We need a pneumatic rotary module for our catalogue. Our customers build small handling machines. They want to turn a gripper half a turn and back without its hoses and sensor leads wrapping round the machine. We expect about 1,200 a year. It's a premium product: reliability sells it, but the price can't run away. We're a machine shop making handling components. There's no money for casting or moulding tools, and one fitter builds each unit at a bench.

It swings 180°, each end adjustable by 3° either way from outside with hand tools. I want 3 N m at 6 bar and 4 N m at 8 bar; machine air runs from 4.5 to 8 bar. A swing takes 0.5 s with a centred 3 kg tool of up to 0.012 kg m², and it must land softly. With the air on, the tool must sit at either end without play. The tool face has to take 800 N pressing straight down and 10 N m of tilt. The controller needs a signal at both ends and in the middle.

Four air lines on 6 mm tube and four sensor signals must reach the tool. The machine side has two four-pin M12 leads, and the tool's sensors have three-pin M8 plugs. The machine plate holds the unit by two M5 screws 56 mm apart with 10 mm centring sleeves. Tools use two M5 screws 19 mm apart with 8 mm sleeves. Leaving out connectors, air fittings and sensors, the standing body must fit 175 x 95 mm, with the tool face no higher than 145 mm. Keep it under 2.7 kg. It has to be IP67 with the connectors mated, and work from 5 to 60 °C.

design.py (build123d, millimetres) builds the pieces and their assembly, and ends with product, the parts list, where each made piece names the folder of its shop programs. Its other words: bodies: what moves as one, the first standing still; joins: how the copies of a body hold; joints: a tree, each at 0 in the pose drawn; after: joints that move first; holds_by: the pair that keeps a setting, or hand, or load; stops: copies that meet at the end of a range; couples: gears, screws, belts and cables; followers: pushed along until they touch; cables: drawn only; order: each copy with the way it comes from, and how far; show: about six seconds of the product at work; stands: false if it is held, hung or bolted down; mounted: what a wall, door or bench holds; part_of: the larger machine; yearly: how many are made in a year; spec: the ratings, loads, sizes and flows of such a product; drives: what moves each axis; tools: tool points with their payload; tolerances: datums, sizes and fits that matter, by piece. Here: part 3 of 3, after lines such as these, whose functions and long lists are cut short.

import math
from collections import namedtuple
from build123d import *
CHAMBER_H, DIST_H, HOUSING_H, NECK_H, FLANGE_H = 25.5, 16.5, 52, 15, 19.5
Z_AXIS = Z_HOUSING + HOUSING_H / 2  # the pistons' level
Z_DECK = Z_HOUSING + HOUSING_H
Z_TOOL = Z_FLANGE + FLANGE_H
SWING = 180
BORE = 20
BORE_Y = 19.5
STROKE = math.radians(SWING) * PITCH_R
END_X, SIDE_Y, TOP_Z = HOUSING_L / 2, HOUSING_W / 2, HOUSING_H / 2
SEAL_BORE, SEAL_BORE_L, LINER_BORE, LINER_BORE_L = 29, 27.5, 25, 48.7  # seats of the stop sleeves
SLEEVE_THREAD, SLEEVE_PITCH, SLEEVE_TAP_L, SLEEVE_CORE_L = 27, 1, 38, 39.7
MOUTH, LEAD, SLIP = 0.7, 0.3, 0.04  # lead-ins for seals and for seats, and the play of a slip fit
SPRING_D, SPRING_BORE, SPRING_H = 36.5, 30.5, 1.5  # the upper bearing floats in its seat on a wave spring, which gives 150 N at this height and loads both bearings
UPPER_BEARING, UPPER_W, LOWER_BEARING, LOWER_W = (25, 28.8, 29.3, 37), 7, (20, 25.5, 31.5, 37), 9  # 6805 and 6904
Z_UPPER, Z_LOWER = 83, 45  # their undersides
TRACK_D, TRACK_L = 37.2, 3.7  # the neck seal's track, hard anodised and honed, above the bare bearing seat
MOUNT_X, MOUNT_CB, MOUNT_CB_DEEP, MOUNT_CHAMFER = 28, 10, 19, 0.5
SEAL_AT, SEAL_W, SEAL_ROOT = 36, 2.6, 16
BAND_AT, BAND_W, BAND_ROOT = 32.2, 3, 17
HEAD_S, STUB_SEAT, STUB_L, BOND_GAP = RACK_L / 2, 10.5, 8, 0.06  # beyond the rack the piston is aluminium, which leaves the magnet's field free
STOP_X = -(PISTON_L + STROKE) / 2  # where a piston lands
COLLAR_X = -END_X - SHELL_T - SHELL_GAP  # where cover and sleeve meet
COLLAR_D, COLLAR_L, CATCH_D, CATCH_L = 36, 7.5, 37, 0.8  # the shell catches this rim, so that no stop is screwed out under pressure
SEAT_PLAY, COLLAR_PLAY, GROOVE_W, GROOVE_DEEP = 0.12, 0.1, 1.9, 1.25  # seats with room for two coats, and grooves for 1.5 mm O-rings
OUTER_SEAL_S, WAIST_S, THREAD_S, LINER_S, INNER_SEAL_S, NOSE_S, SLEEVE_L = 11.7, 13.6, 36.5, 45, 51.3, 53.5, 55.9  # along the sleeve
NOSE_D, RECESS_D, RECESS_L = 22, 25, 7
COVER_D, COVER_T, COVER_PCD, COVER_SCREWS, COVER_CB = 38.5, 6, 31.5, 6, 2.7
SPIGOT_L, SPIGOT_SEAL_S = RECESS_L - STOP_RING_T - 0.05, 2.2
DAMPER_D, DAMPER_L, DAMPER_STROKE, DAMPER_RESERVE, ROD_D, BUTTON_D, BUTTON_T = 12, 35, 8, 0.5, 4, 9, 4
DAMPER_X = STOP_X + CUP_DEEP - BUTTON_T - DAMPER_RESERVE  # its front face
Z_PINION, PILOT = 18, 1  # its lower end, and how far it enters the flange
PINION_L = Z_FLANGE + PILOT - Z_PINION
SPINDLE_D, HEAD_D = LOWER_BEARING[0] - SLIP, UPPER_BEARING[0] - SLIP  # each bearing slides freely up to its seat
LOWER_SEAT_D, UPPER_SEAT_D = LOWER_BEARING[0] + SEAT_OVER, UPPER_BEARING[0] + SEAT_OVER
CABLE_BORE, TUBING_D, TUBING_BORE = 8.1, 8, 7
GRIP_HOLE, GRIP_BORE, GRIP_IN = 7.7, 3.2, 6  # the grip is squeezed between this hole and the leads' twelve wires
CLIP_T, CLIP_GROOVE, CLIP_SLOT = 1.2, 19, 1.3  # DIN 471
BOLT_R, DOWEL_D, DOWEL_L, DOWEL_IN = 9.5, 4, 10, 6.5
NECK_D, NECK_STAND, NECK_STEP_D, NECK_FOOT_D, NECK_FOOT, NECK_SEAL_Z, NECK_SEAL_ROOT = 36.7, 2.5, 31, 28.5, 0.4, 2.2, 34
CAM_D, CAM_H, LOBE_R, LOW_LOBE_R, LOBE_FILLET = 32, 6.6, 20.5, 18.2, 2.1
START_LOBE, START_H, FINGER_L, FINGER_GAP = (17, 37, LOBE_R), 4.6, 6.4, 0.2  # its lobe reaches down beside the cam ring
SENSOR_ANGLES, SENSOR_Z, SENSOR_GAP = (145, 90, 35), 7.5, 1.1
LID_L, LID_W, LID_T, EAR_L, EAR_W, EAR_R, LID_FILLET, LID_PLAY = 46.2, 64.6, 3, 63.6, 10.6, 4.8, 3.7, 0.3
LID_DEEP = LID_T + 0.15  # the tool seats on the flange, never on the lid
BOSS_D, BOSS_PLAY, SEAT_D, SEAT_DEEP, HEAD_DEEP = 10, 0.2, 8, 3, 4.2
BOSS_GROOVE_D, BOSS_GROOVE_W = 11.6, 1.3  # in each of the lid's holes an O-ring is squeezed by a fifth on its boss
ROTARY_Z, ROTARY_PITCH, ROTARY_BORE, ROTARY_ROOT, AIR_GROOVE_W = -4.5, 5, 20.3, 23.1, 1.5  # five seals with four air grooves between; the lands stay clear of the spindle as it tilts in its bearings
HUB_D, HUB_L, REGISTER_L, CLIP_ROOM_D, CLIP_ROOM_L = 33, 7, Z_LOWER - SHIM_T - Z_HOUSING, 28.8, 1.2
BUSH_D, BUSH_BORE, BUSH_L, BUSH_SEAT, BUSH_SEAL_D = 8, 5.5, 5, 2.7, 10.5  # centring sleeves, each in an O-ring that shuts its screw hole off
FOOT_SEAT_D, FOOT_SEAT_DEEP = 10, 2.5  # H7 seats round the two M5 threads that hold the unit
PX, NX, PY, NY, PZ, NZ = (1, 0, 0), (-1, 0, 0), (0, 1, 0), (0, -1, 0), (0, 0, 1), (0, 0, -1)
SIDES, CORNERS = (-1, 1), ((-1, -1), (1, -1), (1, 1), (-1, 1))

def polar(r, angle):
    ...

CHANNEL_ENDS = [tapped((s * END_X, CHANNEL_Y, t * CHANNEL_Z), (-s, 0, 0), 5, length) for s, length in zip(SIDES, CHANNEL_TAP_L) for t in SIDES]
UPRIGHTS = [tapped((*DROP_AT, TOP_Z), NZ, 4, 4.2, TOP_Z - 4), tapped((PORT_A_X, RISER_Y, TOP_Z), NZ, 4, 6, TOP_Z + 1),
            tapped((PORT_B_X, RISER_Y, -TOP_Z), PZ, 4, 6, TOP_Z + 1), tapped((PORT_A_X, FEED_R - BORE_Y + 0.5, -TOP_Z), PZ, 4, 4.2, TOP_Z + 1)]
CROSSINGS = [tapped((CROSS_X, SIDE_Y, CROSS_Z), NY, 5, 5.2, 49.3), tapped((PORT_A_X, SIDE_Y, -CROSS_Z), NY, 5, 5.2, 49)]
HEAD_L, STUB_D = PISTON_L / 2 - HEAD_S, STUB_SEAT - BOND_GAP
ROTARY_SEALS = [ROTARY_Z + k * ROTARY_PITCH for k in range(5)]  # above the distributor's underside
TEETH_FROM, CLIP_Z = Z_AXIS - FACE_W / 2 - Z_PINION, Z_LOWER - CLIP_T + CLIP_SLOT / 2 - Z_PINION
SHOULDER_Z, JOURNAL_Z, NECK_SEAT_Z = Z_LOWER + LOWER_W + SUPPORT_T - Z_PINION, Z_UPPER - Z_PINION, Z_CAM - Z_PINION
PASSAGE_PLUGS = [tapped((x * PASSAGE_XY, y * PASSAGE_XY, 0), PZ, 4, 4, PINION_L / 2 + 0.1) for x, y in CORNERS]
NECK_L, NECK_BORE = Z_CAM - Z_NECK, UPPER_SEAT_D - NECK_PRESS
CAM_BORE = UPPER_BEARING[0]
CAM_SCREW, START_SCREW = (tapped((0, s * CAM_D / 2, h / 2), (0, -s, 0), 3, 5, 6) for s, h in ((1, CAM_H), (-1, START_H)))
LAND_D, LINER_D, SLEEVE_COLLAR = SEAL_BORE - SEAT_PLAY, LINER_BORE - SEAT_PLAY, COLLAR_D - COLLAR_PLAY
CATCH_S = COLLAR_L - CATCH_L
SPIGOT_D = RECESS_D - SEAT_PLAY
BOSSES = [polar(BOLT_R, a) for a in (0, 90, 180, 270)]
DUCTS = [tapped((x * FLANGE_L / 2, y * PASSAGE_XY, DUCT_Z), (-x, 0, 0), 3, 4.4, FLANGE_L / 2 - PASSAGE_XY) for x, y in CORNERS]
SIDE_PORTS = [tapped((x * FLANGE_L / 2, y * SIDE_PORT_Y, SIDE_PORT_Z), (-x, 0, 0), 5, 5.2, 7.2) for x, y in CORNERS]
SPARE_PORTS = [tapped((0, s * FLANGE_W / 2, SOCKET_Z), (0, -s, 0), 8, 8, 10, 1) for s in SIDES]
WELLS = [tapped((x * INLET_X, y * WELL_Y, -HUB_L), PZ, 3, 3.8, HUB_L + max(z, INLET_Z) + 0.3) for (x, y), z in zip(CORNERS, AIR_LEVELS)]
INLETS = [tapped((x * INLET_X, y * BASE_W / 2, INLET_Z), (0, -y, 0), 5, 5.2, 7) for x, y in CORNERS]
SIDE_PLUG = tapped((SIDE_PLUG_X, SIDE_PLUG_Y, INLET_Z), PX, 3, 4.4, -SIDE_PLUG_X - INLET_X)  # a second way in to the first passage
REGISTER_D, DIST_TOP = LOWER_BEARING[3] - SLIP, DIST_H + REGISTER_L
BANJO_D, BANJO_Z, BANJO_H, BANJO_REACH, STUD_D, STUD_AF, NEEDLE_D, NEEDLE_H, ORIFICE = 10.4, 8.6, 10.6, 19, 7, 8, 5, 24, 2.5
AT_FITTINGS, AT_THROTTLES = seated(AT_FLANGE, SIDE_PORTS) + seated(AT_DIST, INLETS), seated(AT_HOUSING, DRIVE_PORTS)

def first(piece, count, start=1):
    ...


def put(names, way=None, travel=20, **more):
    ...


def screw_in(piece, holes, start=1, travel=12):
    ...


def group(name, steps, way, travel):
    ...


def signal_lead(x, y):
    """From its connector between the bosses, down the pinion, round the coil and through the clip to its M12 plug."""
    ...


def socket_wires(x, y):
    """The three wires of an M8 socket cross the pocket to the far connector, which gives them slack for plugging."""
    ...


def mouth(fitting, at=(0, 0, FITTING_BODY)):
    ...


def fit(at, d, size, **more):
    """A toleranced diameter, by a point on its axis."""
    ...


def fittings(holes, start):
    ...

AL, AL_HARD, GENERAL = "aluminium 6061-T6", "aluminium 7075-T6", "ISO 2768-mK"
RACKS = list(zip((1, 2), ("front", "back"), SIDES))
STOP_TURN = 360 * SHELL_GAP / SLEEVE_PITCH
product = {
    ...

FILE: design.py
    "joints": [  # the swivel's range is that with both stops at the middle of their setting
        {"name": "swivel", "type": "hinge", "on": "frame", "moves": "swivel", "at": [0, 0, Z_DECK], "axis": NZ, "range": [0, SWING]},
        *[{"name": f"{side} piston", "type": "slide", "on": "frame", "moves": f"{side} piston", "at": [-s * STROKE / 2, s * BORE_Y, Z_AXIS], "axis": [s, 0, 0],
           "range": [0, STROKE]} for _, side, s in RACKS],
        *[{"name": f"{side} stop", "type": "screw", "on": "frame", "moves": f"{side} stop", "at": [COLLAR_X, s * BORE_Y, Z_AXIS], "axis": PX, "pitch": SLEEVE_PITCH,
           "range": [-STOP_TURN, STOP_TURN], "after": {"swivel": SWING / 2}, "holds_by": ["Clamp shell-1", f"Stop sleeve-{n}"]} for n, side, s in RACKS],
        *[{"name": f"{side} damper", "type": "slide", "on": f"{side} stop", "moves": f"{side} damper", "at": [DAMPER_X, s * BORE_Y, Z_AXIS], "axis": PX,
           "range": [-out, DAMPER_STROKE - out]} for (_, side, s), out in zip(RACKS, (DAMPER_STROKE, DAMPER_RESERVE))],
    ],
    # the pistons drive the pinion; they are listed as following it, since the swivel is the axis that is commanded
    "couples": [{"follows": f"{side} piston", "drive": "swivel", "ratio": STROKE / SWING, "between": [f"Rack piston-{n}", "Pinion-1"]} for n, side, _ in RACKS],
    "followers": [{"joint": f"{side} damper", "between": [f"Shock absorber rod-{n}", f"Rack piston-{n}"], "toward": 1} for n, side, _ in RACKS],
    "stops": [{"joint": "swivel", "at": 0, "between": ["Rack piston-2", "Stop ring-2"]}, {"joint": "swivel", "at": SWING, "between": ["Rack piston-1", "Stop ring-1"]},
              *[{"joint": f"{side} stop", "at": s * STOP_TURN, "between": [f"Stop sleeve-{n}", other]} for n, side, _ in RACKS for s, other in zip(SIDES, ("Clamp shell-1", "Housing-1"))]],
    # both cylinders drive at once, and the ratings are their sum, at 6 and at 8 bar; one is named
    "drives": [{"joint": "swivel", "by": ["Housing-1", "Rack piston-1"], "rated": 3, "peak": 4, "speed": 360, "brake": False}],
    "tools": [{"on": "Flange-1", "at": [0, 0, Z_TOOL], "payload_kg": 3}],
    # Supplies. Air: 6 bar from the machine's 5/2 valve, through the flow controls in ports A and B on the back; its dump valve is the stop circuit.
    # The flow controls throttle the exhaust to 0.5 s a swing. A tool of 0.012 kg m2, the most allowed, then brings up to 0.95 J to the shock absorber,
    # and the pistons add 2.8 J at 6 bar or 3.8 J at 8 bar over its stroke, of the 5 J that it takes.
    # 24 V DC (PELV) from the machine's controller, fused there at 1 A for each M12 plug: pin 1 +24 V, pin 3 0 V, pins 2 and 4 signals.
    # The left plug serves the two front M8 sockets and the right plug the two back ones (pin 1 +24 V, pin 3 0 V, pin 4 signal), each through one lead and one keyed connector.
    # A lead is three single FEP wires of 0.14 mm2, 0.9 across, with 0.05 strands and no jacket, rated for 360 degrees of twist a metre.
    # The leads lie slack at mid-swing and share a quarter turn each way over 340 mm of bore and coil between grip and clip; each is drawn as one cord
    # The three proximity sensors (24 V, 10 mA each) reach the controller's inputs by their own leads, which are drawn cut short
    "cables": [*[signal_lead(x, y) for x, y in CORNERS], *[wire for x, y in CORNERS for wire in socket_wires(x, y)]],
    # For service the lid comes off and the four connectors are parted; the flange then lifts off over them and bares the base screws.
    "order": [
        put(["Housing-1"]), *screw_in("Channel plug", CHANNEL_ENDS), *screw_in("Drilling plug M4", UPRIGHTS), *screw_in("Drilling plug M5", CROSSINGS),
        # No seal crosses the gear window: a piston goes in with its head's seal only and is pushed on until its bare end stands 2.5 out of the housing.
        # There it gets its second band and seal, and its sleeve is screwed in over them, with anti-seize paste on the thread.
        *[step for n, side, _ in RACKS for step in [
            *group(f"{side} piston", [put([f"Rack piston-{n}"]), put([f"Piston head-{n}"], PX, 10), *[put(["Piston magnet-1"], PX, 6)] * (n == 1),
                                      put([f"Guide band-{2 * n}"], PX, 10), put([f"Piston seal-{2 * n}"], PX, 10)], PX, 120),
            put([f"Guide band-{2 * n - 1}"], NX, 50), put([f"Piston seal-{2 * n - 1}"], NX, 50),
            *group(f"{side} sleeve", [put([f"Stop sleeve-{n}"]), put([f"Sleeve outer O-ring-{n}"], PX, 50), put([f"Sleeve inner O-ring-{n}"], PX, 10)], NX, 55)]],
        put(["Wave spring-1"], PZ, 20),  # the pinion is held down against it until the retaining ring is on
        # Timing: the heads are set 1.15 (front) and 38.85 (back) below the housing's far end, racks inward, and the pinion goes in with its dowels
        # along the housing and its mark to the front. Its waist passes between the racks with 0.3 a side and squares them before the teeth meet.
        *group("pinion", [put(["Pinion-1"]), *screw_in("Drilling plug M4", PASSAGE_PLUGS, 5), put(first("Flange dowel", 2), PZ, 10), put(["Cable liner-1"], NZ, 90),
                          put(["Upper bearing inner ring-1", "Upper bearing outer ring-1"], PZ, 35),
                          *group("neck", [put(["Neck ring-1"]), put(["Neck seal-1"], NZ, 6), put(["Neck glide ring-1"], NZ, 6)], PZ, 28)], PZ, 80),
        put(["Inner shim ring-1"], NZ, 40), put(["Lower bearing inner ring-1", "Lower bearing outer ring-1"], NZ, 40), put(["Retaining ring-1"], NZ, 30),
        *group("far cover", [put(["Far cover-1"]), put(first("Far cover O-ring", 2), NX, 5)], PX, 10), put(first("Far cover screw", 3), PX, 16),
        put(["Clamp shell-1"], NX, 15), put(["Shell screw-1"], NX, 20), put(first("Stop ring", 2), NX, 15),
        *[step for n, side, _ in RACKS for step in group(f"{side} cover", [
            put([f"Stop cover-{n}"]), put([f"Stop cover O-ring-{n}"], PX, 6), put([f"Shock absorber body-{n}", f"Shock absorber rod-{n}"], PX, 30)], NX, 35)],
        put(first("Stop cover screw", 2 * COVER_SCREWS), NX, 12), put(first("Pinch screw", 2), PZ, 12), put(["Outer shim ring-1"], NZ, 30),
        *group("distributor", [put(["Distributor-1"]), *screw_in("Drilling plug M3", [*WELLS, SIDE_PLUG], 5),
                               *[put([f"Rotary seal-{n}"], PZ, 30) for n in range(1, 6)],
                               *[put([name], in_place="opened") for name in first("Rotary glide ring", 5)],  # each goes in folded, and is opened out in its groove
                               put(["Distributor O-ring-1"], PZ, 10), put(["Distributor dowel-1"], PZ, 8)], NZ, 32),
        # The M12 plugs are screwed into the loose block while their leads hang free. The leads then go through the window into the clip,
        # are coiled in the open chamber, and go up the liner, one connector after another, as the chamber goes on.
        *group("chamber", [
            put(["Cable chamber-1"]),
            *group("plug block", [put(["Plug block-1"]),
                                  *[put([f"M12 plug {part}-{n}" for part in ("shell", "seal", "insert")] + first("M12 plug pin", 4, 4 * n - 3), NY, 15) for n in (1, 2)],
                                  put(["Block gasket-1"], PY, 5)], NY, 25),
            put(first("Block screw", 2), NY, 26), put(["Cable clip-1"], PZ, 20), put(["Cable clip screw-1"], PZ, 24),
            put(first("Centring sleeve", 2), PZ, 6), put(first("Base screw O-ring", 2), PZ, 5), put(["Chamber gasket-1"], PZ, 5)], NZ, 12),
        put(first("Base screw", 2), PZ, 82), put(["Cable grip-1"], PZ, 10),
        put(["Cam ring-1"], PZ, 22), put(["Start cam-1"], PZ, 22), *screw_in("Cam set screw", [CAM_SCREW, START_SCREW]),
        *[step for n, a in enumerate(SENSOR_ANGLES, 1) for step in group(f"sensor {n}", [
            put([f"Sensor bracket-{n}"]), put([f"Proximity sensor-{n}"], (*polar(1, a), 0), 22),
            put([f"Sensor lock screw-{n}"], (*polar(1, a), 0), 10)], PZ, 25)],
        put(first("Bracket screw", 6), PZ, 22),
        # The M8 sockets too are screwed in with their wires free, and plugged to the leads once the flange is on. Its pilot and its screws' heads get a film of sealant.
        *group("flange", [put(["Flange-1"]), *screw_in("Drilling plug M3", DUCTS), put(first("Top port O-ring", 4), PZ, 4), put(first("Top port plug", 4), PZ, 8),
                          put(["Breather-1"], NY, 6), put(first("Passage O-ring", 4), NZ, 5),
                          *[put([f"M8 socket shell-{n}", f"M8 socket insert-{n}"], (0, y, 0), 14) for n, (_, y) in enumerate(CORNERS, 1)],
                          *screw_in("Blanking plug", SPARE_PORTS)], PZ, 10),
        put(first("Flange screw", 2), PZ, 28), *[put([f"Lead connector socket-{n}", f"Lead connector plug-{n}"], PZ, 16) for n in range(1, 5)],
        put(["Lid gasket-1"], PZ, 8), *group("lid", [put(["Lid-1"]), put(first("Boss O-ring", 4), PZ, 5)], PZ, 8), put(first("Lid screw", 4), PZ, 12),
        *fittings(SIDE_PORTS, 1), *fittings(INLETS, 5), *[put([f"Flow control stud-{n}", f"Flow control banjo-{n}"], PY, 10) for n in (1, 2)], put(["Label-1"], NY, 5),
        *[put([f"Proximity sensor lead-{n}"], (*polar(1, a), 0), 8) for n, a in enumerate(SENSOR_ANGLES, 1)],
    ],
    "tolerances": {  # every diameter that seals, guides or centres; the sizes hold after coating, and anodised bores of Ra 0.4 are polished then
        "Housing": {"general": GENERAL, "datums": [[END_X - 10, 0, -TOP_Z], [LOWER_BEARING[3] / 2, 0, Z_LOWER + LOWER_W / 2 - Z_AXIS], [0, SIDE_Y, 0]], "features": [
            *[fit((0, 0, z - Z_AXIS), d, "H7", position=0.03, ra=0.8) for d, z in ((LOWER_BEARING[3], Z_LOWER + LOWER_W / 2), (UPPER_BEARING[3], Z_UPPER + UPPER_W / 2))],
            fit((0, 0, TOP_Z - TRACK_L / 2), TRACK_D, "H8", position=0.03, ra=0.4),
            *[fit((x, s * BORE_Y, 0), d, "H8", position=0.04, ra=ra) for s in SIDES for x, d, ra in (
                (END_X / 2, BORE, 0.4), (SEAL_BORE_L / 2 - END_X, SEAL_BORE, 0.8), (LINER_BORE_L - 4 - END_X, LINER_BORE, 0.8))],
            *[{"at": [UPPER_BEARING[3] / 2 - 1, 0, z - Z_AXIS], "place": 0.05} for z in (Z_LOWER + LOWER_W, Z_UPPER - SPRING_H)]]},

        "Pinion": {"general": GENERAL, "features": [
            fit((0, 0, Z_LOWER + LOWER_W / 2 - Z_PINION), LOWER_SEAT_D, "h5", ra=0.4), fit((0, 0, JOURNAL_Z + UPPER_W / 2), UPPER_SEAT_D, "h5", ra=0.4),
            fit((0, 0, CLIP_Z / 2), SPINDLE_D, "h6", position=0.02, ra=0.2), fit((0, 0, PINION_L - 3), HEAD_D, "h6", position=0.02),
            fit((0, 0, CLIP_Z), CLIP_GROOVE, "h11"), fit((0, 0, PINION_L / 2), CABLE_BORE, "H13"), fit((0, 0, PINION_L - GRIP_IN / 2), GRIP_HOLE, "H12"),
            *[fit((s * BOLT_R, 0, PINION_L - 3), DOWEL_D, "JS8", position=0.02) for s in SIDES]]},
        "Rack piston": {"general": GENERAL, "features": [
            fit((0, 0, -SEAL_AT), SEAL_ROOT, "h9", ra=0.8), fit((0, 0, -BAND_AT), BAND_ROOT, "h7"), fit((0, 0, HEAD_S - STUB_L / 2), STUB_SEAT, "H9", position=0.04)]},
        "Piston head": {"general": GENERAL, "features": [
            fit((0, 0, SEAL_AT - HEAD_S), SEAL_ROOT, "h9", ra=0.8), fit((0, 0, BAND_AT - HEAD_S), BAND_ROOT, "h8"), fit((0, 0, -STUB_L / 2), STUB_D, "h8", position=0.03)]},
        "Stop sleeve": {"general": GENERAL, "features": [
            fit((0, 0, SLEEVE_L / 2), BORE, "H8", position=0.03, ra=0.4), fit((0, 0, SPIGOT_SEAL_S), RECESS_D, "H8", ra=0.8),
            *[fit((0, 0, z), d, "h8", position=0.03) for d, z in ((SLEEVE_COLLAR, CATCH_S / 2), (LAND_D, COLLAR_L + 1), (LINER_D, LINER_S + 2))],
            *[fit((0, 0, z), d - 2 * GROOVE_DEEP, "h9", ra=1.6) for d, z in ((SEAL_BORE, OUTER_SEAL_S), (LINER_BORE, INNER_SEAL_S))]]},
        "Stop cover": {"general": GENERAL, "features": [fit((0, 0, 0.6), SPIGOT_D, "h8"), fit((0, 0, SPIGOT_SEAL_S), RECESS_D - 2 * GROOVE_DEEP, "h9", ra=1.6)]},
        "Clamp shell": {"general": GENERAL, "features": [fit((s * BORE_Y, 0, 2), COLLAR_D, "H8", position=0.04) for s in SIDES]},
        "Neck ring": {"general": GENERAL, "features": [fit((0, 0, NECK_L / 2), NECK_BORE, "H6", ra=0.8), fit((0, 0, NECK_SEAL_Z), NECK_SEAL_ROOT, "h9", ra=1.6)]},
        "Cam ring": {"general": GENERAL, "features": [fit((0, 0, CAM_H / 2), CAM_BORE, "H8")]},
        "Start cam": {"general": GENERAL, "features": [fit((0, 0, START_H / 2), CAM_BORE, "H8")]},
        "Distributor": {"general": GENERAL, "features": [
            fit((0, 0, DIST_H + REGISTER_L / 2), REGISTER_D, "h8"), fit((0, 0, ROTARY_SEALS[-1] + 1.4), ROTARY_BORE, "H8", position=0.03),
            *[fit((0, 0, z), ROTARY_ROOT, "H9", position=0.05, ra=1.6) for z in ROTARY_SEALS],
            *[fit((s * MOUNT_X, 0, BUSH_SEAT / 2), BUSH_D + SLIP, "H7", position=0.02) for s in SIDES]]},
        "Cable chamber": {"general": GENERAL, "features": [
            fit((s * MOUNT_X, 0, z), d, "H7", position=0.02) for s in SIDES for d, z in ((FOOT_SEAT_D, FOOT_SEAT_DEEP / 2), (BUSH_D + SLIP, CHAMBER_H - BUSH_SEAT / 2))]},
        "Flange": {"general": GENERAL, "features": [
            fit((0, 0, PILOT / 2), CAM_BORE, "H7"), *[fit((*p, FLANGE_H - LID_DEEP / 2), BOSS_D, "h9", position=0.05, ra=1.6) for p in BOSSES],
            *[fit((s * BOLT_R, 0, z), d, "H7", position=0.02) for s in SIDES for d, z in ((SEAT_D, FLANGE_H - SEAT_DEEP / 2), (DOWEL_D + SLIP, PILOT + 2))]]},
        "Lid": {"general": GENERAL, "features": [fit((*p, LID_T / 2), BOSS_GROOVE_D, "H10", position=0.05, ra=1.6) for p in BOSSES]},
    },
    "show": [{"move": {"swivel": SWING}, "seconds": 1.5}, {"move": {"swivel": 0}, "seconds": 1.5}, {"move": {"swivel": SWING}, "seconds": 1.5}, {"move": {"swivel": 0}, "seconds": 1.5}],
    "spec": {
        "grams": 2400,
        "ip": 67, "volts": 24, "celsius": [5, 60],  # IP67 with all connectors mated or capped
        "mates": [["Cable chamber-1", "M5"], ["Flange-1", "M5"]],
        "work": [{"drive": "front piston", "by": "fluid", "out": "swivel", "travel": SWING, "newtons": 3000, "rated": 377}],  # 3000 N mm from both pistons at 6 bar; one is named
        "loads": [{"on": "Flange-1", "newtons": 800, "way": NZ, "at": [0, 0, Z_TOOL]}, {"joint": "swivel", "newton_metres": 3}, {"in": "Housing-1", "bar": 8}],
        "flows": [*[{"of": "air", "bar": 6, "in": mouth(AT_FITTINGS[4 + k]), "out": mouth(AT_FITTINGS[k]), "bore": 1.5} for k in range(4)],
                  *[{"of": "air", "bar": 6, "in": mouth(AT_THROTTLES[k], (0, 3 - BANJO_REACH, BANJO_Z)), "out": [x, y, Z_AXIS], "bore": 2}
                    for k, ends in enumerate((((-30, -BORE_Y), (40, BORE_Y)), ((STOP_X + 8, BORE_Y + 5.5), (END_X + 0.4, -BORE_Y)))) for x, y in ends]],
    },
}
